Repair shops, school workshops and small metalworkers need a bench vise that holds steel for sawing, filing and drilling. It should turn to face the work and have a small anvil for straightening with a 1 kg hammer. Cast vises in these shops crack when someone leans on the handle or strikes a jaw.

The vise stands at the front of a bench, among filings and damp hands, and is greased now and then. Long upright work must hang down past the bench edge. One person lifts the vise into place.

The maker is a hand-tool works with its own forge and machine shop. It cannot upset a head on a bar as long as a vise screw, and it has no rolls for large screw threads.

| Need | Target or limit |
|---|---|
| Volume | 5,000 a year |
| Works cost | at most €110 |
| Jaw width | at least 130 mm |
| Opening | at least 150 mm |
| Free depth below the jaw tops | at least 65 mm |
| Jaw top above bench | at most 175 mm |
| Mass | at most 15.5 kg |
| Grip from 200 N on the handle | at least 9 kN, at any opening |
| Overload, 400 N on the handle | jaws and guides take no set |
| Jaw misalignment from play, fully open | at most 1 mm |
| Anvil face | at least 50 x 75 mm |
| Swivel | full turn; locks at any angle, from above, without tools; holds against 200 N sideways on the handle |
| Bench bolts (given) | three M10 on a 190 mm circle, spaced 90, 90 and 180 degrees, wide gap toward the edge; circle centre 100 mm behind the edge |
| Fixed jaw face | at least 10 mm beyond the bench edge, vise facing front |

**Design reasoning**

**What the hand does to the vise**

1. *Load cases.* A hand near the end of the handle works about 230 mm from the screw's axis, so 200 N gives 46 Nm. I design for 10 kN of grip. The work sits well above the screw, so gripping also tries to tip the moving jaw outward. That couple sizes the slide and its guides. The 400 N case doubles everything.

**Getting the jaw past the bench edge**

2. *Fixed jaw forward.* A jaw directly over the swivel would be stiffest, but its face must lie at least 110 mm in front of the swivel axis. I put it at 121 mm, 21 mm past the edge. The handle then turns 200 mm or more in front of the axis, clear of the bench.

3. *Height.* The base takes 19 mm, the foot plate 9 mm and the slide 52 mm. The slide's top is at 80 mm and the jaw's at 156 mm, which leaves 76 mm of free depth. The foot is also the floor of the slide's tunnel, so no separate floor adds height.

**Jaws that bend before they break**

4. *Forged heads, plate and bar elsewhere.* The front jaw's neck is about 74 x 20 mm, 44 mm below the work's centre: 10,000 x 44 / (74 x 20² / 6) = 89 MPa. At 400 N this passes 200 MPa, close to the strength of ordinary grey iron, which breaks without bending. Both jaws are therefore drop forged in C45. A forging cannot have a closed tunnel, so the body is an open channel and the welded foot closes it. The cost aim keeps forging to the two heads and the nut; the slide and foot start as stock flats and plate.

5. *Slide.* Two 7.5 x 52 mm rails joined by a 40 x 3 mm web have a section modulus of about 7,900 mm³. The work's centre is 89 mm above the screw, so 10 kN gives 890 Nm and 113 MPa. A solid 55 mm bar of equal strength would be 29 mm high and weigh 4.1 kg against 2.3 kg. That brings the vise to 15.6 kg, over the limit, before the body grows to house a screw below the bar.

**Keeping a long slide straight**

6. *Shelf and cheeks.* The body's walls start about 70 mm in front of the axis. Guided by them alone, the fully open slide would have about 44 mm of side guide, and 0.25 mm of play would let the jaw shake 1.4 mm to each side. I extend the foot as a shelf to 120 mm, just behind the jaw face so that upright work passes. Two 6 mm cheeks stand on it. At 170 mm open there is 108 mm of rail on the floor and 89 mm between side guides. At slide height the jaw shakes 0.6 mm to each side and drops 0.4 mm; rolling within the play adds to this at the jaw top. Each end of the guide bears 890 / 0.108 = 8.2 kN.

**Turning 200 N into grip**

7. *Screw.* I choose Tr20x4. Its lead angle is atan(4 / 18π) = 4.05 degrees, below the friction angle of about 7, so it stays tight. With an 8 mm lead the angle is 8 degrees, and the thread would no longer hold itself. At friction 0.12, thread and thrust washer need 3.3 Nm per kN, so 46 Nm gives a 13.9 kN pull. Rail friction leaves 11.6 kN at full opening. With neglected grease, at friction 0.15, about 9.3 kN is left; a handle 20 mm shorter would leave 8.5 kN and miss the target by 0.5 kN. The thinnest section is the 15 mm thread relief: 13,900 / 177 = 79 MPa.

8. *Nut.* It stands inside the slide. A 21.8 mm spigot in the foot takes the pull. One M8 bolt, 52 mm behind the nut's front edge, stops it tipping: 13.9 x 30.5 / 52 = 8.2 kN. A welded nut could not line itself up with the screw; this one is bolted with the jaws closed, once the screw has placed it. The nut also stops the slide: two M8 set screws in the rails' tails meet its back at 170 mm open, with 33 mm of thread still engaged. Without them the screw would leave the nut about 35 mm further on, and the front jaw and slide could fall on someone's feet. Even if the spring behind the jaw gave its whole 24 mm, 9 mm of thread would stay in the nut.

9. *Handle as the weak link.* A 12 mm S355 bar sees 200 x 215 / 170 = 253 MPa at the screw head. It starts to bend at about 65 Nm and folds at about 110 Nm, or 30 kN of grip nearly closed. The slide yields at about 31 kN.

**Faces that take wear**

10. *Jaw plates and anvil.* Hardened, cross-serrated C45 plates, 150 x 24 x 16 mm, rest on ledges, so two M6 screws each only hold them in place. The anvil is a 60 x 87 mm piece of 450 HB wear plate, welded to the deck and ground. Paint, zinc, blacking and grease guard the rest against damp hands, but plates, anvil, the ground jaw tops and the rails are bare steel and need oil or grease; rust, and wear from filings in the guides, are still to be tested.

**Locking at any angle from above**

11. *Clamped lip.* Index pins would hold only set angles, and a centre bolt would have to be reached from below. Instead, two M10 screws with sliding bars draw a hidden ring up under the base's lip. A bar gives 5.7 Nm, about 2.85 kN a screw. Two faces at 67 mm radius hold 2 x 5,700 x 0.12 x 0.067 = 92 Nm. A 200 N sideways pull on the handle, 370 mm from the axis when fully open, makes 74 Nm.

12. *Base.* Its lugs are 9 mm high, so the shelf passes 1.6 mm above M10 heads with washers.

**Making 5,000 a year**

- Body, front jaw: drop forged with draft and 1.5 to 2 mm of stock, milled, welded with preheat. The heads are finished after welding; the tunnel is broached.
- Nut: drop forged, milled, bored and threaded.
- Foot, cheeks, clamp ring, anvil: laser cut. The foot is faced from 10 mm plate, and the ring's step is turned.
- Rails, web: sawn from flat bar, the rails drilled and tapped for the stop screws, and welded. The rails' running faces are milled after straightening.
- Base: sand cast ductile iron, turned and drilled.
- Spindle: turned from 30 mm bar, since the shop cannot upset its head; thread cut.
- Jaw plates: sawn, serrated, hardened, ground.
- Handle, knobs, lock screws: turned and zinc plated. Lock bars: cold headed.
- Spring: coiled.

**Bought parts**

- Four M6x25 countersunk screws; two M8x16 set screws; one M8x20 bolt with spring washer.
- Two M20 washers, two 10.5 x 18 x 1.6 mm washers, one 4 x 28 mm split pin.

**Assembly**

1. Weld foot, cheeks and anvil to the body; broach the tunnel. Weld the slide, mill it and weld on the front jaw.
2. Mill and tap the plate seats, fit the plates, grind the tops with the jaws closed, and paint.
3. Drop the nut's spigot into the foot and feed in the greased slide. Turn the two stop screws into its tail, on clean threads with thread locker.
4. With the vise upside down, lay spring and rear washer in the slide. Pass the spindle, with handle and thrust washer, through them into the nut; fit the split pin.
5. Close the jaws and bolt the nut from below.
6. Add base and clamp ring, then the lock screws from above.

**Check against the brief**

| Target | Verdict |
|---|---|
| 5,000 a year | not shown; the processes suit it, but forging and machining hours must be worked out against the works' capacity |
| Cost €110 | not costed; served by stock flats, laser-cut plate and only three forgings; parts, machining and welding must be priced before release |
| Jaw width 130 mm | met, 150 mm |
| Opening 150 mm | met, 170 mm with 33 mm of thread still in the nut |
| Free depth 65 mm | met, 76 mm |
| Height 175 mm | met, 156 mm |
| Mass 15.5 kg | met, 13.8 kg |
| Grip 9 kN | 11.6 kN when greased, fully open; at friction 0.15, 8.5 x 230 / 210 = 9.3 kN, still to be tested with neglected grease because the friction is assumed |
| 400 N overload | to be tested; the slide reaches about 285 MPa, and the handle bends; shelf and cheeks, under 2 x 11.6 x 89 / 108 = 19 kN fully open, must first be worked out |
| Misalignment 1 mm | to be tested; 0.6 mm at slide height, more at the jaw top; the roll there must be summed at the largest play, and the tunnel's tolerance set from it |
| Anvil 50 x 75 mm | met, 60 x 87 mm; hammering to be tested |
| Swivel | full turn and hand locking met; holding to be tested, 92 Nm against 74 |
| Bench bolts | met, three 11 mm holes on 190 mm, spaced 90, 90 and 180 degrees |
| Jaw past edge 10 mm | met, 21 mm |

Trade-offs I accept, and two points that stay open:

- The margin between handle and slide is thin, and handle bar stronger than its minimum would use it up, as would friction below 0.12. Open: the bar needs an upper strength limit, or the rails more thickness.
- The jaws have no toe-in, and I estimate that the plates spread 0.1 to 0.2 mm over their height under full grip.
- The tightest slides may have only about 0.16 mm of play.
- Turned to face over the bench, the handle must be worked in half turns.
- A hand that keeps forcing the handle against the opening stop can shear the split pin. The jaw and slide stay caught, but the spindle can then be wound out. Open: a stronger retainer, sized for the screw's full pull, must replace the pin.

design.py (build123d, millimetres) builds the pieces and their assembly, and ends with product, the parts list, where each made piece names the folder of its shop programs. Its other words: bodies: what moves as one, the first standing still; joins: how the copies of a body hold; joints: a tree, each at 0 in the pose drawn; after: joints that move first; holds_by: the pair that keeps a setting, or hand, or load; stops: copies that meet at the end of a range; couples: gears, screws, belts and cables; springs: their two ends; order: each copy with the way it comes from, and how far; show: about six seconds of the product at work; stands: false if it is held, hung or bolted down; mounted: what a wall, door or bench holds; set: formed after fitting; edge: stands at a table's edge; yearly: how many are made in a year; spec: the ratings, loads, sizes and flows of such a product; lead: screwed in along its way.

FILE: design.py
"""Forged steel bench vise with 150 mm jaws, anvil and swivel base."""
from math import cos, radians, sin, tan

from build123d import *


# Forgings and casting
DRAFT, JAW_DRAFT = 5, 4
STOCK, HEAD_STOCK, CAST_STOCK, SKIM, GRIND, EDGE_R, BLEND_R = 1.5, 2, 2.5, 0.5, 0.2, 3, 4

BASE_D, BASE_H, SKIRT_H = 162, 19, 11  # the shelf swings clear over the heads of the bench bolts
LIP_D, LIP_Z, RECESS_D = 128, 12, 142  # inner lip
LUG_H, LUG_R, LUG_FLARE, LUG_BLEND, LUG_ANGLES, BASE_TURN = 9, 15, 14, 6, (-90, 0, 90), 40
BOLT_CIRCLE, BOLT_HOLE = 190, 11  # M10 bench bolts, ISO 273 medium
RING_D, RING_BORE, RING_Z, RING_TOP, RING_PLAY, BOSS_R = 140, 117, 6, 18, 0.3, 10  # clamp ring

# Foot and swivel locks
FOOT_D, FOOT_T, FOOT_CHAMFER = 142, 9, 0.7
SHELF_X, SHELF_W = -120, 78  # the shelf carries the slide as far as the fixed jaw reaches
CHEEK_X, CHEEK_T, CHEEK_H, CHEEK_R = -118, 6, (12, 50), 8  # cheeks brace the shelf and guide the slide sideways
WINDOWS, WINDOW_W, WINDOW_R = ((-110, -80), (12, 56)), 38, 10  # between the rails' tracks
FLOOR = BASE_H + FOOT_T
LOCK_D, LOCK_PITCH, LOCK_L, LOCK_SHANK, LOCK_HOLE = 10, 1.5, 25, 8, 11  # M10, with a plain shank that centres the washer
LOCK_Y, LOCK_HEAD_D, LOCK_HEAD_H, LOCK_WASHER = 54, 13.5, 22, (10.5, 18, 1.6)
BAR_D, BAR_L, BAR_HOLE, BAR_Z, BAR_END_D, BAR_END_H, BAR_END_R = 5, 50, 5.2, 16, 8, 3.5, 1.2
LOCK_POSES = ((1, 2, 0), (-1, 177, 5))  # side, turn of the screw, shift of its bar

# Jaws. The seats are milled after welding; heads and plates are then ground flush in one pass, with the jaws closed
JAW_W, JAW_TOP, JAW_X, OPENING, MAX_OPENING = 150, 156, -121, 31, 170
PLATE_T, PLATE_H, HEAD_T, LEDGE_H, LEDGE_SETBACK = 16, 24, 16, 4, 0.5
SEAT_Z, HEAD_BACK, HEAD_TOP = JAW_TOP - PLATE_H, PLATE_T + HEAD_T, JAW_TOP + HEAD_STOCK
SCREW_Z, SCREW_SPAN = JAW_TOP - PLATE_H / 2, 100
SCREW_D, SCREW_L, SCREW_HEAD, SCREW_SINK, SCREW_HOLE, SCREW_DEPTH = 6, 25, 13.44, 0.5, 6.6, 12.5  # ISO 10642 M6
GROOVE_PITCH, GROOVE_DEPTH, GROOVES = 4, 0.8, 43

# Slide, greased. The rails are 55 x 8 flats, milled to size once the web is welded in
RAIL_T, RAIL_H, WEB_W, WEB_T, WEB_SINK, SLIDE_L, LEAD_IN = 7.5, 52, 40, 3, 2, 321, (17, 1.2)
SLIDE_W, SLIDE_TOP, SLIDE_PLAY = WEB_W + 2 * RAIL_T, FLOOR + RAIL_H, 0.25
STOP_D, STOP_PITCH, STOP_L, STOP_SINK = 8, 1.25, 16, 1  # M8 set screws at the rails' mid-height, so that both rails are alike
TUNNEL_W, ROOF = SLIDE_W + SLIDE_PLAY, SLIDE_TOP + SLIDE_PLAY

# Body and anvil
BODY_W, DECK_Z, CREASE_X, CREASE_R, FLANK_R, TAIL_X = 89, 89, -36, 6, 300, 76
WALL_X, THROAT, THROAT_R = (-69, 46), (-76, 118), 16  # ends of the walls on the foot and bend of the throat
ANVIL_X, ANVIL_L, ANVIL_W, ANVIL_PLATE = 14, 60, 87, 10
ANVIL_Z, ANVIL_BEVEL = DECK_Z - 2, 4  # milled seat, and weld groove along the sides and the rear

# Front jaw, measured from its gripping face
NECK_W, NOSE_X, NOSE_Z, CHIN_Z, NECK_R = 76, -65, 86, 22, 22
BACK_X, BACK_Z, RAIL_X = -39, 108, -42
SPOT_D, SPOT_X, JAW_BORE = 38, -63, 20.5

# Spindle and nut; thread and thrust washer are greased
AXIS_Z, THREAD_D, LEAD, THREAD_DEPTH, FLANK = 55, 20, 4, 2.25, 15  # Tr20x4 to ISO 2904
ROOT_W = 1.4  # at the bottom of either groove: pitch diameters 17.74 (7e) and 18.26 (7H)
SHANK_L, THREAD_L, RELIEF_W = 328, 212, 8
SPINDLE_HEAD_D, SPINDLE_HEAD_L, SPINDLE_HEAD_R, HANDLE_AT = 30, 31, 4, 13
WASHER, PIN_D, PIN_PLAY = (21, 37, 3), 4, 0.15  # ISO 7089 M20 and ISO 1234
SPRING_WIRE, SPRING_D, SPRING_L = 3, 28, 24
PIN_AT = WASHER[2] + RAIL_X - SPOT_X + SPRING_L + WASHER[2] + PIN_D / 2
NUT_X, NUT_L, NUT_R, NUT_BORE, NUT_MOUTH, NUT_FOOT_L, NUT_FOOT_H = -68, 36, 15, 16, 21, 62, 13
SPIGOT_AT, SPIGOT_HOLE, SPIGOT_H, SPIGOT_PLAY, NUT_BOLT_AT = 24, 22, 7, 0.2, 52  # the spigot centres the nut and takes its pull
NUT_BOLT_D, NUT_BOLT_HOLE, NUT_WASHER = 8, 10, (8.1, 14.8, 2)  # M8

# Handle: it folds under overload before the slide takes a set
HANDLE_D, HANDLE_L, HANDLE_HOLE = 12, 246, 12.3
KNOB_D, KNOB_H, KNOB_R, KNOB_NECK_D, KNOB_NECK_H = 16, 10, 3, 9.5, 1.5
RIVET_D, RIVET_HOLE, RIVET_HEAD = 5.9, 6, 9

FRONT_X = JAW_X - OPENING
SPINDLE_X = FRONT_X + SPOT_X - WASHER[2]
STOP_AT = NUT_X + NUT_L + STOP_D / 2 + 0.13 - (JAW_X - MAX_OPENING + RAIL_X)  # along a rail; meets the nut's drafted back at full opening
NUT_PHASE = (SPINDLE_X + SHANK_L + LEAD / 2 - NUT_X) % LEAD - 2 * LEAD  # where the nut's groove starts, to mesh with the spindle
LOW = (Align.CENTER, Align.CENTER, Align.MIN)
HIGH = (Align.CENTER, Align.CENTER, Align.MAX)


def slope(degrees):
    return tan(radians(degrees))


def facing_down(z):
    return Plane((0, 0, z), x_dir=(1, 0, 0), z_dir=(0, 0, -1))


def mirrored(side):
    """A closed outline from the points of its +Y side."""
    return [(x, -y) for x, y in side] + side[::-1]


def corners(sketch, *points):
    return [sketch.vertices().sort_by_distance(point)[0] for point in points]


def sharp_edges(part):
    faces = [(face, set(face.edges())) for face in part.faces()]
    normals = {edge: [face.normal_at(edge @ 0.5) for face, rim in faces if edge in rim] for edge in part.edges()}
    return ShapeList(edge for edge, pair in normals.items() if pair[0].dot(pair[-1]) < 0.99)


def thread_grooves(root_r, way, start, turns):
    """Turns of a right-hand trapezoidal groove about Z; it opens outward (way 1) or inward (-1)."""
    depth = THREAD_DEPTH + 0.25
    mouth_r, mouth_w = root_r + way * depth, ROOT_W + 2 * depth * slope(FLANK)
    with BuildPart() as turn:
        with BuildLine() as path:
            Helix(LEAD, LEAD, root_r)
        with BuildSketch(Plane.XZ):
            Polygon((root_r, -ROOT_W / 2), (mouth_r, -mouth_w / 2), (mouth_r, mouth_w / 2), (root_r, ROOT_W / 2), align=None)
        sweep(path=path.line, is_frenet=True)
    return [Pos(0, 0, start + n * LEAD) * turn.part for n in range(turns)]


def base_casting():
    """Ring and lugs, with stock on the sole, the seat and the bore."""
    lean, flare, top, bore = slope(DRAFT), radians(LUG_FLARE), BASE_H + CAST_STOCK, LIP_D / 2 - CAST_STOCK
    with BuildPart() as lugs:
        with BuildSketch(Plane.XY.offset(-CAST_STOCK)) as plan:
            root, radius = RECESS_D / 2, LUG_R + CAST_STOCK * lean
            x, y = BOLT_CIRCLE / 2 + radius * sin(flare), radius * cos(flare)
            Circle(BASE_D / 2)
            with Locations([Rot(0, 0, angle) for angle in LUG_ANGLES]):
                Polygon(*mirrored([(root, y + (x - root) * tan(flare)), (x, y)]), align=None)
                with Locations((BOLT_CIRCLE / 2, 0)):
                    Circle(radius)
            fillet([corner for corner in plan.vertices() if corner.center().length < BASE_D / 2 + 1], LUG_BLEND)
        extrude(amount=LUG_H + CAST_STOCK, taper=DRAFT)
        fillet(lugs.edges().group_by(Axis.Z)[-1], 1.5)
        Hole(RECESS_D / 2)
    with BuildPart() as casting:
        with BuildSketch(Plane.XZ) as section:
            points = [(bore - 1, -CAST_STOCK), (BASE_D / 2 + CAST_STOCK * lean, -CAST_STOCK), (BASE_D / 2 - SKIRT_H * lean, SKIRT_H),
                      (FOOT_D / 2 - CAST_STOCK, top), (bore, top)]
            Polygon(*points, align=None)
            fillet(corners(section, *points[2:]), EDGE_R)
        revolve(axis=Axis.Z)
        add(lugs.part)
    return casting.part


def make_base():
    with BuildPart() as base:
        add(base_casting())
        split(bisect_by=Plane.XY)
        split(bisect_by=Plane.XY.offset(BASE_H), keep=Keep.BOTTOM)
        Cylinder(RECESS_D / 2, LIP_Z, align=LOW, mode=Mode.SUBTRACT)
        Hole(LIP_D / 2)
        with Locations([Rot(0, 0, angle) * Pos(BOLT_CIRCLE / 2, 0) for angle in LUG_ANGLES]):
            Hole(BOLT_HOLE / 2)
    return base.part


def ring_outline():
    with BuildSketch() as window:
        Circle(RING_BORE / 2)
        with GridLocations(0, 2 * LOCK_Y, 1, 2):
            Circle(BOSS_R, mode=Mode.SUBTRACT)
        fillet(window.vertices().filter_by_position(Axis.X, -2 * BOSS_R, 2 * BOSS_R), 6)
    with BuildSketch() as plan:
        Circle(RING_D / 2)
        add(window.sketch, mode=Mode.SUBTRACT)
    return plan.sketch


def make_clamp_ring():
    with BuildPart() as ring:
        with BuildSketch(Plane.XY.offset(RING_Z)):
            add(ring_outline())
        extrude(amount=RING_TOP - RING_Z)
        with BuildSketch(Plane.XY.offset(LIP_Z)):
            Circle(RING_D / 2 + 1)
            Circle((LIP_D - RING_PLAY) / 2, mode=Mode.SUBTRACT)
        extrude(amount=RING_TOP, mode=Mode.SUBTRACT)
        with GridLocations(0, 2 * LOCK_Y, 1, 2):
            Hole(LOCK_D / 2)
    return ring.part


def foot_outline(spigot_hole=SPIGOT_HOLE):
    with BuildSketch() as plan:
        Circle(FOOT_D / 2)
        Rectangle(-SHELF_X, SHELF_W, align=(Align.MAX, Align.CENTER))
        fillet(plan.vertices().group_by(Axis.X)[1], 12)
        fillet(plan.vertices().group_by(Axis.X)[0], 6)
        with GridLocations(0, 2 * LOCK_Y, 1, 2):
            Circle(LOCK_HOLE / 2, mode=Mode.SUBTRACT)
        for at, d in ((SPIGOT_AT, spigot_hole), (NUT_BOLT_AT, NUT_BOLT_HOLE)):
            with Locations((NUT_X + at, 0)):
                Circle(d / 2, mode=Mode.SUBTRACT)
        for front, rear in WINDOWS:
            with Locations(((front + rear) / 2, 0)):
                RectangleRounded(rear - front, WINDOW_W, WINDOW_R, mode=Mode.SUBTRACT)
    return plan.sketch


def make_foot():
    with BuildPart() as foot:
        extrude(foot_outline(), amount=FOOT_T)
        chamfer(foot.faces().sort_by(Axis.Z)[-1].outer_wire().edges(), FOOT_CHAMFER)
    return foot.part


def make_cheek():
    """Lies flat, with its sole along X; the rear edge leans with the front of the body's wall."""
    lean = (THROAT[0] - WALL_X[0]) / (THROAT[1] - FLOOR + STOCK)
    wall = WALL_X[0] + STOCK * lean
    with BuildPart() as cheek:
        with BuildSketch() as side:
            Polygon((CHEEK_X, 0), (wall, 0), (wall + CHEEK_H[1] * lean, CHEEK_H[1]), (CHEEK_X, CHEEK_H[0]), align=None)
            fillet(corners(side, (CHEEK_X, CHEEK_H[0])), CHEEK_R)
        extrude(amount=CHEEK_T)
    return cheek.part


def finish_head(blank, face):
    """Mills a jaw head square, with the plate's seat and its tapped holes; face has its Z into the jaw and its Y up."""
    with BuildPart() as jaw:
        add(blank)
        split(bisect_by=Plane.XY.offset(JAW_TOP), keep=Keep.BOTTOM)
        split(bisect_by=face.offset(LEDGE_SETBACK))
        split(bisect_by=Plane.XZ.offset(JAW_W / 2), keep=Keep.BOTTOM)
        split(bisect_by=Plane.XZ.offset(-JAW_W / 2))
        with BuildSketch(face), Locations((0, SEAT_Z)):
            Rectangle(2 * JAW_W, 2 * PLATE_H, align=(Align.CENTER, Align.MIN))
        extrude(amount=PLATE_T, mode=Mode.SUBTRACT)
        with BuildSketch(face), Locations((-SCREW_SPAN / 2, SCREW_Z), (SCREW_SPAN / 2, SCREW_Z)):
            Circle(SCREW_D / 2)
        extrude(amount=PLATE_T + SCREW_DEPTH, mode=Mode.SUBTRACT)
    return jaw.part


def body_profile():
    """Seen from the side: sole, tail, crease, top of the head, lip of the ledge, throat."""
    sole, run = FLOOR - STOCK, (CREASE_X - JAW_X - HEAD_BACK) / (JAW_TOP - DECK_Z)
    return [(WALL_X[0], sole), (WALL_X[1], sole), (TAIL_X, DECK_Z), (CREASE_X, DECK_Z), (JAW_X + HEAD_BACK - HEAD_STOCK * run, HEAD_TOP),
            (JAW_X - 3.5, HEAD_TOP), (JAW_X - 1, SEAT_Z - LEDGE_H), THROAT]


def body_forging():
    """Head, sloping back, deck and walls, drafted downward from the top edges."""
    sole, back, wing = FLOOR - STOCK, JAW_X + HEAD_BACK + 2.5, JAW_W / 2 + 4
    deck = BODY_W / 2 + (JAW_TOP - DECK_Z) * slope(DRAFT)
    side = [(JAW_X - 10, wing), (back, wing), (back, BODY_W / 2), (CREASE_X, deck), (TAIL_X + 10, deck)]
    with BuildPart() as forging:
        with BuildSketch(Plane.XY.offset(sole)):
            Polygon(*mirrored(side), align=None)
        extrude(amount=HEAD_TOP + 1 - sole)
        draft(forging.faces().filter_by(Axis.Z, reverse=True), Plane.XY.offset(JAW_TOP), -DRAFT)
        for (x, y), radius in zip(side[1:], (BLEND_R, BLEND_R, FLANK_R)):
            fillet([forging.edges().sort_by_distance((x, way * y, SCREW_Z))[0] for way in (1, -1)], radius)
        with BuildSketch(Plane.XZ) as profile:
            Polygon(*body_profile(), align=None)
            fillet(corners(profile, (CREASE_X, DECK_Z)), CREASE_R)
            fillet(corners(profile, THROAT), THROAT_R)
        extrude(amount=JAW_W, both=True, mode=Mode.INTERSECT)
        fillet(sharp_edges(forging.part).filter_by_position(Axis.Z, FLOOR, JAW_TOP + 10), EDGE_R)
        with BuildSketch(Plane.YZ) as channel, Locations((0, sole)):
            Trapezoid(TUNNEL_W - 2 * STOCK, ROOF - STOCK - sole, 90 - DRAFT, align=(Align.CENTER, Align.MIN))
            fillet(channel.vertices().group_by(Axis.Y)[-1], 6)
        extrude(amount=-JAW_X, both=True, mode=Mode.SUBTRACT)
    return forging.part


def make_body():
    with BuildPart() as body:
        add(finish_head(body_forging(), Plane.YZ.offset(JAW_X)))
        split(bisect_by=Plane.XY.offset(FLOOR))
        Box(-2 * JAW_X, TUNNEL_W, ROOF, align=LOW, mode=Mode.SUBTRACT)
        with Locations((ANVIL_X, 0, ANVIL_Z)):
            Box(TAIL_X, JAW_W, ANVIL_PLATE, align=(Align.MIN, Align.CENTER, Align.MIN), mode=Mode.SUBTRACT)
    return body.part


def anvil_outline():
    with BuildSketch() as plan:
        RectangleRounded(ANVIL_L, ANVIL_W, 1)
    return plan.sketch


def make_anvil():
    with BuildPart() as anvil:
        Box(ANVIL_L, ANVIL_W, ANVIL_PLATE - GRIND, align=LOW)
        chamfer(anvil.edges().group_by(Axis.Z)[0].sort_by(Axis.X)[1:], ANVIL_BEVEL)
        extrude(anvil_outline(), amount=ANVIL_PLATE, mode=Mode.INTERSECT)
    return anvil.part


def front_jaw_profile():
    """Seen from the side: chin, back, lip of the ledge, top of the head, nose."""
    lean, run = slope(JAW_DRAFT), (-HEAD_BACK - NOSE_X) / (JAW_TOP - NOSE_Z)
    crown = STOCK + HEAD_BACK * lean
    return [(NOSE_X, CHIN_Z + (BACK_X - NOSE_X) * lean), (BACK_X, CHIN_Z), (BACK_X, BACK_Z), (1, SEAT_Z - LEDGE_H),
            (1, JAW_TOP + STOCK), (crown * run - HEAD_BACK, JAW_TOP + crown), (NOSE_X, NOSE_Z)]


def front_jaw_forging():
    """The neck is drafted toward the nose, the head toward its gripping face."""
    lean, back, wing = slope(JAW_DRAFT), -HEAD_BACK - 0.5, JAW_W / 2 + 4
    side = [(back - 40, NECK_W / 2 - 40 * lean), (back, NECK_W / 2), (back, wing), (back + 40, wing - 40 * lean)]
    with BuildPart() as forging:
        with BuildSketch() as plan:
            Polygon(*mirrored(side), align=None)
            fillet(corners(plan, *mirrored(side[1:2])), EDGE_R)
        extrude(amount=HEAD_TOP + 10)
        with BuildSketch(Plane.XZ) as profile:
            Polygon(*front_jaw_profile(), align=None)
            fillet(corners(profile, (BACK_X, BACK_Z), (NOSE_X, NOSE_Z)), NECK_R)
        extrude(amount=JAW_W, both=True, mode=Mode.INTERSECT)
        fillet(sharp_edges(forging.part), EDGE_R)
    return forging.part


def make_front_jaw():
    with BuildPart() as jaw:
        add(finish_head(front_jaw_forging(), Plane((0, 0, 0), x_dir=(0, -1, 0), z_dir=(-1, 0, 0))))
        with Locations((RAIL_X, 0, SLIDE_TOP)):  # shoulder that places the rails
            Box(-RAIL_X, JAW_W, SLIDE_TOP, align=(Align.MIN, Align.CENTER, Align.MAX), mode=Mode.SUBTRACT)
        with Locations(Plane.ZY.offset(-SPOT_X)), Locations((AXIS_Z, 0)):
            Hole(JAW_BORE / 2)
            Cylinder(SPOT_D / 2, 5, align=LOW, mode=Mode.SUBTRACT)
    return jaw.part


def make_rail():
    """Lies on its inner face; the outer face has a lead-in at the tail."""
    with BuildPart() as rail:
        with BuildSketch(Plane.XZ):
            Polygon((0, 0), (SLIDE_L, 0), (SLIDE_L, RAIL_T - LEAD_IN[1]), (SLIDE_L - LEAD_IN[0], RAIL_T), (0, RAIL_T), align=None)
        extrude(amount=RAIL_H / 2, both=True)
        with Locations((STOP_AT, 0)):
            Hole(STOP_D / 2)
    return rail.part


def make_web():
    with BuildPart() as web:
        Box(SLIDE_L - 1, WEB_W, WEB_T, align=(Align.MIN, Align.CENTER, Align.MAX))
    return web.part


def make_jaw_plate():
    """Gripping face on z = 0."""
    with BuildPart() as plate:
        Box(JAW_W, PLATE_H, PLATE_T, align=HIGH)
        with GridLocations(SCREW_SPAN, 0, 2, 1):
            CounterSinkHole(SCREW_HOLE / 2, SCREW_HEAD / 2 + SCREW_SINK, counter_sink_angle=90)
        for way in (1, -1):
            with BuildSketch(Plane((0, 0, 0), x_dir=(way, -1, 0), z_dir=(1, way, 0))):
                with GridLocations(GROOVE_PITCH * cos(radians(45)), 0, GROOVES, 1):
                    Rectangle(GROOVE_DEPTH * 2**0.5, GROOVE_DEPTH * 2**0.5, rotation=45)
            extrude(amount=JAW_W / 2, both=True, mode=Mode.SUBTRACT)
    return plate.part


def make_spindle():
    """Along Z, with the underside of the head on z = 0."""
    r, root = THREAD_D / 2, THREAD_D / 2 - THREAD_DEPTH
    start = SHANK_L - THREAD_L
    with BuildPart() as spindle:
        with BuildSketch(Plane.XZ) as section:
            Polygon((0, -SPINDLE_HEAD_L), (SPINDLE_HEAD_D / 2, -SPINDLE_HEAD_L), (SPINDLE_HEAD_D / 2, 0), (r, 0),
                    (r, start - RELIEF_W), (root - 0.25, start - RELIEF_W), (root - 0.25, start), (r, start),
                    (r, SHANK_L - 2.5), (r - 2.5, SHANK_L), (0, SHANK_L), align=None)
            fillet(section.vertices().group_by(Axis.Y)[0].sort_by(Axis.X)[-1], SPINDLE_HEAD_R)
        revolve(axis=Axis.Z)
        with Locations(Plane.XZ):
            with Locations((0, -HANDLE_AT)):
                Hole(HANDLE_HOLE / 2)
        with Locations(Plane.YZ), Locations((0, PIN_AT)):
            Hole(PIN_D / 2)
        add(thread_grooves(root, 1, start - LEAD, THREAD_L // LEAD + 2), mode=Mode.SUBTRACT)
    return spindle.part


def nut_forging():
    """Barrel, foot and spigot; the origin is on the thread's axis above the foot's front edge."""
    lean, sole = slope(DRAFT), FLOOR - AXIS_Z - STOCK
    foot_top = FLOOR - AXIS_Z + NUT_FOOT_H
    with BuildPart() as forging:
        with BuildSketch(Plane.YZ.offset(-NUT_L)):
            with BuildLine():
                crown = CenterArc((0, 0), NUT_R, DRAFT, 180 - 2 * DRAFT)
                half = NUT_R / cos(radians(DRAFT)) - sole * lean
                Polyline(crown @ 0, (half, sole), (-half, sole), crown @ 1)
            make_face()
        extrude(amount=NUT_L + 2 * NUT_FOOT_L, dir=(1, 0, 0))
        with BuildSketch(Plane.XZ) as profile:
            top = NUT_R + 1
            Polygon((0, sole), (NUT_FOOT_L + (foot_top - sole) * lean, sole), (NUT_FOOT_L, foot_top),
                    (NUT_L - foot_top * lean, foot_top), (NUT_L - top * lean, top), ((top - sole) * lean, top), align=None)
            fillet(profile.vertices().filter_by_position(Axis.Y, foot_top, foot_top), EDGE_R)
        extrude(amount=2 * NUT_R, both=True, mode=Mode.INTERSECT)
        fillet(sharp_edges(forging.part).filter_by_position(Axis.Z, sole + 1, NUT_R), 1.5)
        with BuildSketch(facing_down(sole)), Locations((SPIGOT_AT, 0)):
            Circle(SPIGOT_HOLE / 2 + STOCK + 0.5)
        extrude(amount=SPIGOT_H - STOCK, taper=DRAFT)
        fillet(forging.edges(Select.LAST).group_by(Axis.Z)[-1], 2)
    return forging.part

def make_nut():
    sole = FLOOR - AXIS_Z
    with BuildPart() as nut:
        add(nut_forging())
        with BuildSketch(facing_down(sole)), Locations((SPIGOT_AT, 0)):
            Rectangle(2 * NUT_FOOT_L, 3 * NUT_R)
            Circle((SPIGOT_HOLE - SPIGOT_PLAY) / 2, mode=Mode.SUBTRACT)
        extrude(amount=2 * SPIGOT_H, mode=Mode.SUBTRACT)
        with Locations((NUT_BOLT_AT, 0)):
            Hole(NUT_BOLT_D / 2)
        with Locations(Plane.ZY):
            CounterSinkHole(NUT_BORE / 2, NUT_MOUTH / 2, counter_sink_angle=90)
        add([Rot(0, 90, 0) * turn for turn in thread_grooves(NUT_BORE / 2 + THREAD_DEPTH, -1, NUT_PHASE, NUT_L // LEAD + 4)], mode=Mode.SUBTRACT)
    return nut.part

def make_handle():
    """Both ends are riveted into the knobs' countersinks."""
    end, sink = HANDLE_L / 2 + KNOB_H, (RIVET_HEAD - RIVET_D) / 2
    with BuildPart() as handle:
        with BuildSketch(Plane.XZ):
            Polygon((0, 0), (HANDLE_D / 2, 0), (HANDLE_D / 2, HANDLE_L / 2 - 0.5), (HANDLE_D / 2 - 0.5, HANDLE_L / 2),
                    (RIVET_D / 2, HANDLE_L / 2), (RIVET_D / 2, end - sink), (RIVET_HEAD / 2, end), (0, end), align=None)
            mirror(about=Plane.XZ)
        revolve(axis=Axis.Z)
    return handle.part


def make_knob():
    with BuildPart() as knob:
        with Locations((0, 0, KNOB_H)):
            Cylinder(KNOB_D / 2, KNOB_H - KNOB_NECK_H, align=HIGH)
        fillet(knob.edges().filter_by(GeomType.CIRCLE), KNOB_R)
        Cylinder(KNOB_NECK_D / 2, KNOB_NECK_H, align=LOW)
        with Locations((0, 0, KNOB_H)):
            CounterSinkHole(RIVET_HOLE / 2, RIVET_HEAD / 2, counter_sink_angle=90)
    return knob.part


def make_lock_screw():
    with BuildPart() as screw:
        Cylinder(LOCK_HEAD_D / 2, LOCK_HEAD_H, align=LOW)
        chamfer(screw.edges().sort_by(Axis.Z)[-1], 0.5)
        Cylinder(LOCK_D / 2, LOCK_L, align=HIGH)
        chamfer(screw.edges().sort_by(Axis.Z)[0], 1)
        with Locations(Plane.YZ), Locations((0, BAR_Z)):
            Hole(BAR_HOLE / 2)
    return screw.part


def make_lock_bar():
    with BuildPart() as bar:
        with Locations((0, 0, (BAR_L - BAR_END_H) / 2), (0, 0, (BAR_END_H - BAR_L) / 2)):
            Cylinder(BAR_END_D / 2, BAR_END_H)
        fillet(bar.edges().filter_by(GeomType.CIRCLE), BAR_END_R)
        Cylinder(BAR_D / 2, BAR_L - BAR_END_H)
    return bar.part


def make_washer(bore, outside, thickness):
    with BuildPart() as washer:
        Cylinder(outside / 2, thickness, align=LOW)
        Hole(bore / 2)
    return washer.part


def make_spring():
    return make_washer(SPRING_D - 2 * SPRING_WIRE, SPRING_D, SPRING_L)


def make_split_pin():
    """ISO 1234, along Z through the spindle, with its legs spread."""
    r, reach = PIN_D / 2 - PIN_PLAY, THREAD_D / 2 + 0.2
    with BuildPart() as pin:
        Cylinder(r, 2 * reach + 2)
        with BuildSketch(Plane.XZ):
            with Locations((0, reach + 3.5)):
                Circle(3.5)
                Circle(1.7, mode=Mode.SUBTRACT)
            with Locations((0, -reach - 1)):
                SlotOverall(13, 1.8)
        extrude(amount=r, both=True)
    return pin.part


def make_plate_screw():
    with BuildPart() as screw:
        Cone(SCREW_D / 2, SCREW_HEAD / 2, (SCREW_HEAD - SCREW_D) / 2, align=HIGH)
        Cylinder(SCREW_D / 2, SCREW_L, align=HIGH)
        with BuildSketch():
            RegularPolygon(2, 6, major_radius=False)
        extrude(amount=-2.6, mode=Mode.SUBTRACT)
    return screw.part


def make_stop_screw():
    """Along Z, with its socket at the top and its flat point below."""
    with BuildPart() as screw:
        Cylinder(STOP_D / 2, STOP_L, align=HIGH)
        chamfer(screw.edges().sort_by(Axis.Z)[0], 1.25)
        with BuildSketch():
            RegularPolygon(2, 6, major_radius=False)
        extrude(amount=-5, mode=Mode.SUBTRACT)
    return screw.part


def make_nut_bolt():
    with BuildPart() as bolt:
        with BuildSketch():
            RegularPolygon(6.5, 6, major_radius=False)
        extrude(amount=5.3)
        Cylinder(NUT_BOLT_D / 2, 20, align=HIGH)
    return bolt.part


if __name__ == "__main__":
    plate, screw, rail, knob, cheek = make_jaw_plate(), make_plate_screw(), make_rail(), make_knob(), make_cheek()
    stop_screw = make_stop_screw()
    lock_screw, lock_bar, lock_washer, washer = make_lock_screw(), make_lock_bar(), make_washer(*LOCK_WASHER), make_washer(*WASHER)
    faces = [Plane((x, 0, SCREW_Z), x_dir=(0, 1, 0), z_dir=(way, 0, 0)).location for x, way in ((JAW_X, -1), (FRONT_X, 1))]
    locks = [Pos(0, side * LOCK_Y, FLOOR + LOCK_WASHER[2]) * Rot(0, 0, turn) for side, turn, _ in LOCK_POSES]
    shaft = Pos(SPINDLE_X, 0, AXIS_Z) * Rot(0, 90, 0)
    handle = shaft * Pos(0, 0, -HANDLE_AT) * Rot(90, 0, 0)
    under_foot = Pos(NUT_X + NUT_BOLT_AT, 0, BASE_H) * Rot(180, 0, 0)
    assembly = Compound(children=[
        Rot(0, 0, BASE_TURN) * make_base(),  # Base-1
        Pos() * make_clamp_ring(),  # Clamp ring-1
        Pos(0, 0, BASE_H) * make_foot(),  # Foot-1
        Pos() * make_body(),  # Body-1
        *[Pos(0, y, FLOOR) * Rot(90, 0, 0) * cheek for y in (TUNNEL_W / 2 + CHEEK_T, -TUNNEL_W / 2)],  # Cheek
        Pos(ANVIL_X + ANVIL_L / 2, 0, ANVIL_Z) * make_anvil(),  # Anvil-1
        Pos(NUT_X, 0, AXIS_Z) * make_nut(),  # Nut-1
        under_foot * make_washer(*NUT_WASHER),  # Nut washer-1
        under_foot * Pos(0, 0, NUT_WASHER[2]) * make_nut_bolt(),  # Nut bolt-1
        Pos(FRONT_X, 0, 0) * make_front_jaw(),  # Front jaw-1
        *[Pos(FRONT_X + RAIL_X, 0, FLOOR + RAIL_H / 2) * Rot(turn, 0, 0) * Pos(0, 0, WEB_W / 2) * rail for turn in (-90, 90)],  # Slide rail
        Pos(FRONT_X + RAIL_X, 0, SLIDE_TOP - WEB_SINK) * make_web(),  # Slide web-1
        *[Pos(FRONT_X + RAIL_X, 0, FLOOR + RAIL_H / 2) * Rot(turn, 0, 0) * Pos(STOP_AT, 0, WEB_W / 2 + RAIL_T - STOP_SINK) * stop_screw for turn in (-90, 90)],  # Stop screw
        *[face * plate for face in faces],  # Jaw plate
        *[face * Pos(side * SCREW_SPAN / 2, 0, -SCREW_SINK) * screw for face in faces for side in (1, -1)],  # Plate screw
        shaft * make_spindle(),  # Spindle-1
        *[shaft * Pos(0, 0, at) * washer for at in (0, PIN_AT - PIN_D / 2 - WASHER[2])],  # Spindle washer
        Pos(FRONT_X + RAIL_X, 0, AXIS_Z) * Rot(0, 90, 0) * make_spring(),  # Spring-1
        shaft * Pos(0, 0, PIN_AT - PIN_PLAY) * Rot(0, 90, 90) * make_split_pin(),  # Split pin-1
        handle * make_handle(),  # Handle-1
        *[handle * Rot(turn, 0, 0) * Pos(0, 0, HANDLE_L / 2) * knob for turn in (0, 180)],  # Handle knob
        *[lock * Pos(0, 0, -LOCK_WASHER[2]) * lock_washer for lock in locks],  # Lock washer
        *[lock * lock_screw for lock in locks],  # Lock screw
        *[lock * Pos(pose[2], 0, BAR_Z) * Rot(0, 90, 0) * lock_bar for lock, pose in zip(locks, LOCK_POSES)],  # Lock bar
    ])

BLUE, ZINC = "#075c94 paint", "zinc steel"
ALONG, UP = [1, 0, 0], [0, 0, 1]
BAR_PLAY = (BAR_L - LOCK_HEAD_D) / 2 - BAR_END_H
LOCK_END, SLACKEN = 193, 120  # degrees: where a bar meets the body, and what frees the swivel
RING_DROP = SLACKEN * LOCK_PITCH / 360
GRIP = 10000  # N
BARS_OUT = {f"bar {n}": BAR_PLAY - shift for n, (_, _, shift) in enumerate(LOCK_POSES, 1)}
UNLOCKED = {**BARS_OUT, "lock 1": SLACKEN, "lock 2": SLACKEN}
HANDLE_PLAY = (HANDLE_L - SPINDLE_HEAD_D) / 2 + KNOB_NECK_H + 0.2


def made(name, material, finish, **more):
    return {name: {"folder": name.lower().replace(" ", "_"), "material": material, "finish": finish, **more}}


def heading(turn):
    return [cos(radians(turn)), sin(radians(turn)), 0]


def put(copies, way, travel):
    return {"put": copies, "from": way, "travel": travel}


def lock_joints(n, side, turn, shift):
    """A lock screw turns once its bar is slid out to one end."""
    at = [0, side * LOCK_Y, FLOOR + LOCK_WASHER[2] + BAR_Z]
    return [{"name": f"lock {n}", "type": "screw", "on": "ring", "moves": f"lock {n}", "at": at, "axis": UP, "pitch": LOCK_PITCH,
             "range": [0, (LOCK_END - turn) % 180 + 180], "after": {f"bar {n}": BAR_PLAY - shift}},  # one swing; slid across, the bar turns it on and out
            {"name": f"bar {n}", "type": "slide", "on": f"lock {n}", "moves": f"bar {n}", "at": at, "axis": heading(turn),
             "range": [-BAR_PLAY - shift, BAR_PLAY - shift], "holds_by": "hand"}]


product = {
    "name": "Swivel bench vise, 150 mm",
    "yearly": 5000,
    "pieces": {
        **made("Base", "ductile iron", BLUE),
        **made("Clamp ring", "structural steel S355", "blackened steel", threads=[
            {"male": False, "d": LOCK_D, "pitch": LOCK_PITCH, "from": [0, y, RING_TOP], "to": [0, y, RING_Z]} for y in (LOCK_Y, -LOCK_Y)]),
        **made("Foot", "structural steel S355", BLUE),
        **made("Cheek", "structural steel S355", BLUE),
        **made("Body", "steel C45", BLUE),  # the head's top is bare, as on the front jaw; one finish a piece
        **made("Anvil", "wear steel 450 HB", "steel"),  # sold quenched to about 47 HRC, and weldable
        **made("Nut", "steel C45", "blackened steel"),
        **made("Front jaw", "steel C45", BLUE),
        **made("Slide rail", "structural steel S355", "steel", threads=[  # painted next to the front jaw; one finish a piece
            {"male": False, "d": STOP_D, "pitch": STOP_PITCH, "from": [STOP_AT, 0, RAIL_T], "to": [STOP_AT, 0, 0]}]),
        **made("Slide web", "structural steel S355", BLUE),
        **made("Jaw plate", "steel C45", "steel"),
        **made("Spindle", "steel C45", ZINC),
        **made("Spring", "spring steel", "blackened steel"),
        **made("Handle", "structural steel S355", ZINC, set=True),
        **made("Handle knob", "free-cutting steel 11SMnPb30", ZINC),
        **made("Lock screw", "free-cutting steel 11SMnPb30", ZINC, threads=[
            {"male": True, "d": LOCK_D, "pitch": LOCK_PITCH, "from": [0, 0, -LOCK_SHANK], "to": [0, 0, -LOCK_L]}]),
        **made("Lock bar", "bolt steel 23MnB4", ZINC, set=True),  # drawn heading wire, not hardened
        "Plate screw": {"bought": "ISO10642 M6x25"},  # fitted with thread locker
        "Stop screw": {"bought": "ISO4026 M8x16", "material": "steel", "finish": "blackened steel", "threads": [  # likewise
            {"male": True, "d": STOP_D, "pitch": STOP_PITCH, "from": [0, 0, 0], "to": [0, 0, -STOP_L]}]},
        "Nut bolt": {"bought": "ISO4017 M8x20"},
        "Nut washer": {"bought": "spring lock washer DIN 127 B8", "material": "spring steel", "finish": ZINC},  # drawn pressed flat
        "Lock washer": {"bought": "small washer ISO 7092, 10.5 x 18 x 1.6", "material": "steel", "finish": ZINC},
        "Spindle washer": {"bought": "ISO7089 M20"},
        "Split pin": {"bought": "split pin ISO 1234, 4 x 28", "material": "steel", "finish": ZINC, "set": True},
    },
    "bodies": {
        "base": ["Base-1"], "ring": ["Clamp ring-1"],
        "vise": ["Body-1", "Foot-1", "Cheek-1", "Cheek-2", "Anvil-1", "Nut-1", "Nut washer-1", "Nut bolt-1", "Jaw plate-1",
                 "Plate screw-1", "Plate screw-2", "Lock washer-1", "Lock washer-2"],
        "jaw": ["Front jaw-1", "Slide rail-1", "Slide rail-2", "Slide web-1", "Jaw plate-2", "Plate screw-3", "Plate screw-4",
                "Stop screw-1", "Stop screw-2"],
        "spindle": ["Spindle-1", "Spindle washer-1", "Spindle washer-2", "Spring-1", "Split pin-1"],  # washers and spring float on it
        "handle": ["Handle-1", "Handle knob-1", "Handle knob-2"],
        **{f"lock {n}": [f"Lock screw-{n}"] for n in (1, 2)},
        **{f"bar {n}": [f"Lock bar-{n}"] for n in (1, 2)},
    },
    "joins": [  # MIG, on mandrels, before sizing and painting; beads left off
        ["Body-1", "Foot-1", "weld"],  # 4 mm fillets outside
        *[[f"Cheek-{n}", other, "weld"] for n in (1, 2) for other in ("Foot-1", "Body-1")],  # likewise
        ["Anvil-1", "Body-1", "weld"],  # the groove is filled and dressed flush
        *[[f"Slide rail-{n}", "Slide web-1", "weld"] for n in (1, 2)],  # 3 mm under the web: unbroken for 60 mm from the jaw, then stitched
        *[[end, "Front jaw-1", "weld"] for end in ("Slide rail-1", "Slide rail-2", "Slide web-1")],  # all round: 5 mm on the rails, 3 on the web
        *[["Handle-1", f"Handle knob-{n}", "stake"] for n in (1, 2)],
    ],
    "joints": [
        {"name": "swivel", "type": "hinge", "on": "base", "moves": "vise", "at": [0, 0, BASE_H], "axis": UP,
         "after": UNLOCKED, "holds_by": ["Clamp ring-1", "Base-1"]},
        {"name": "ring", "type": "slide", "on": "vise", "moves": "ring", "at": [0, 0, LIP_Z], "axis": UP,
         "range": [-RING_DROP, 0], "after": UNLOCKED, "holds_by": ["Lock screw-1", "Lock washer-1"]},
        {"name": "jaw", "type": "slide", "on": "vise", "moves": "jaw", "at": [0, 0, AXIS_Z], "axis": ALONG,
         "range": [OPENING - MAX_OPENING, OPENING]},  # the stop screws meet the nut 35 mm before the spindle would leave it
        {"name": "spindle", "type": "hinge", "on": "jaw", "moves": "spindle", "at": [SPINDLE_X, 0, AXIS_Z], "axis": ALONG,
         "range": [(OPENING - MAX_OPENING) * 360 / LEAD, OPENING * 360 / LEAD]},
        {"name": "handle", "type": "slide", "on": "spindle", "moves": "handle", "at": [SPINDLE_X - HANDLE_AT, 0, AXIS_Z],
         "axis": [0, 1, 0], "range": [-HANDLE_PLAY, HANDLE_PLAY], "holds_by": "hand"},
        *[joint for n, pose in enumerate(LOCK_POSES, 1) for joint in lock_joints(n, *pose)],
    ],
    "couples": [{"follows": "jaw", "drive": "spindle", "ratio": LEAD / 360, "between": ["Nut-1", "Spindle-1"]}],  # the nut stands still; the spindle travels with the jaw
    "springs": [{"copy": "Spring-1", "from": ["jaw", [FRONT_X + RAIL_X, 0, AXIS_Z]], "to": ["spindle", [FRONT_X + RAIL_X + SPRING_L, 0, AXIS_Z]]}],
    "stops": [
        {"joint": "jaw", "at": OPENING, "between": ["Jaw plate-2", "Jaw plate-1"]},
        {"joint": "jaw", "at": OPENING - MAX_OPENING, "between": ["Stop screw-1", "Nut-1"]},
        {"joint": "handle", "at": HANDLE_PLAY, "between": ["Handle knob-1", "Spindle-1"]},
        {"joint": "handle", "at": -HANDLE_PLAY, "between": ["Handle knob-2", "Spindle-1"]},
    ],
    "order": [
        {"group": "vise", "steps": [
            {"put": ["Foot-1"]}, put(["Body-1"], UP, 20), put(["Cheek-1", "Cheek-2"], [-1, 0, 0], 70), put(["Anvil-1"], UP, 80),
            put(["Jaw plate-1"], [-1, 0, 0], 30), put(["Plate screw-1", "Plate screw-2"], [-1, 0, 0], 30),
            {"put": ["Nut-1"], "path": [[0, 0, SPIGOT_H + 0.5], [-140, 0, 0]]}]},
        {"group": "spindle", "steps": [
            {"put": ["Spindle-1"]}, put(["Handle-1"], [0, 1, 0], 150),
            put(["Handle knob-1"], [0, -1, 0], 15), put(["Handle knob-2"], [0, 1, 0], 15), put(["Spindle washer-1"], ALONG, 340)]},
        {"group": "slide", "steps": [
            {"put": ["Slide web-1"]}, put(["Slide rail-1"], [0, 1, 0], 20), put(["Slide rail-2"], [0, -1, 0], 20),
            put(["Front jaw-1"], [-1, 0, 0], 60),
            put(["Jaw plate-2"], UP, 30), put(["Plate screw-3", "Plate screw-4"], ALONG, 30)]},
        *[{"group": f"lock {n}", "steps": [{"put": [f"Lock screw-{n}"]}, put([f"Lock bar-{n}"], heading(turn), 60)]}
          for n, (_, turn, _) in enumerate(LOCK_POSES, 1)],
        {"put": ["@vise"]}, put(["@slide"], [-1, 0, 0], 270),
        put(["Stop screw-1"], [0, 1, 0], 30), put(["Stop screw-2"], [0, -1, 0], 30),  # behind the body, once the tail has passed the nut
        put(["Spring-1"], [0, 0, -1], 45), put(["Spindle washer-2"], [0, 0, -1], 45),  # upside down; a fork holds them until the pin is in
        {**put(["@spindle"], [-1, 0, 0], 340), "lead": LEAD, "at": [0, 0, AXIS_Z]}, put(["Split pin-1"], [0, 0, -1], 45),
        put(["Nut washer-1"], [0, 0, -1], 10), put(["Nut bolt-1"], [0, 0, -1], 25),  # tightened with the jaws closed, once the spindle has lined the nut up
        put(["Base-1"], [0, 0, -1], 30), put(["Clamp ring-1"], [0, 0, -1], 30),
        put(["Lock washer-1", "Lock washer-2"], UP, 130), put(["@lock 1"], UP, 150), put(["@lock 2"], UP, 150),  # screwed in by half turns
    ],
    "show": [
        {"move": {"spindle": OPENING * 360 / LEAD}, "seconds": 1.5},
        {"move": {"spindle": (OPENING - 95) * 360 / LEAD}, "seconds": 2.5},
        {"move": BARS_OUT, "seconds": 0.4},
        {"move": {"lock 1": SLACKEN, "lock 2": SLACKEN, "ring": -RING_DROP}, "seconds": 0.5},
        {"move": {"swivel": 35}, "seconds": 1},
        {"move": {"lock 1": 0, "lock 2": 0, "ring": 0}, "seconds": 0.5},
    ],
    "stands": False, "mounted": ["Base-1"], "edge": [-1, 0, 100],
    "spec": {
        "grams": 13800,
        "mates": [["Base-1", f"PCD {BOLT_CIRCLE}"]],
        "work": [{"drive": "spindle", "by": "arm", "out": "jaw", "travel": MAX_OPENING, "newtons": GRIP}],
        "loads": [{"joint": "spindle", "newton_metres": 46},  # 200 N at the end of the handle
                  {"joint": "lock 1", "newton_metres": 5.7}],  # 150 N at the end of a lock bar
    },
}
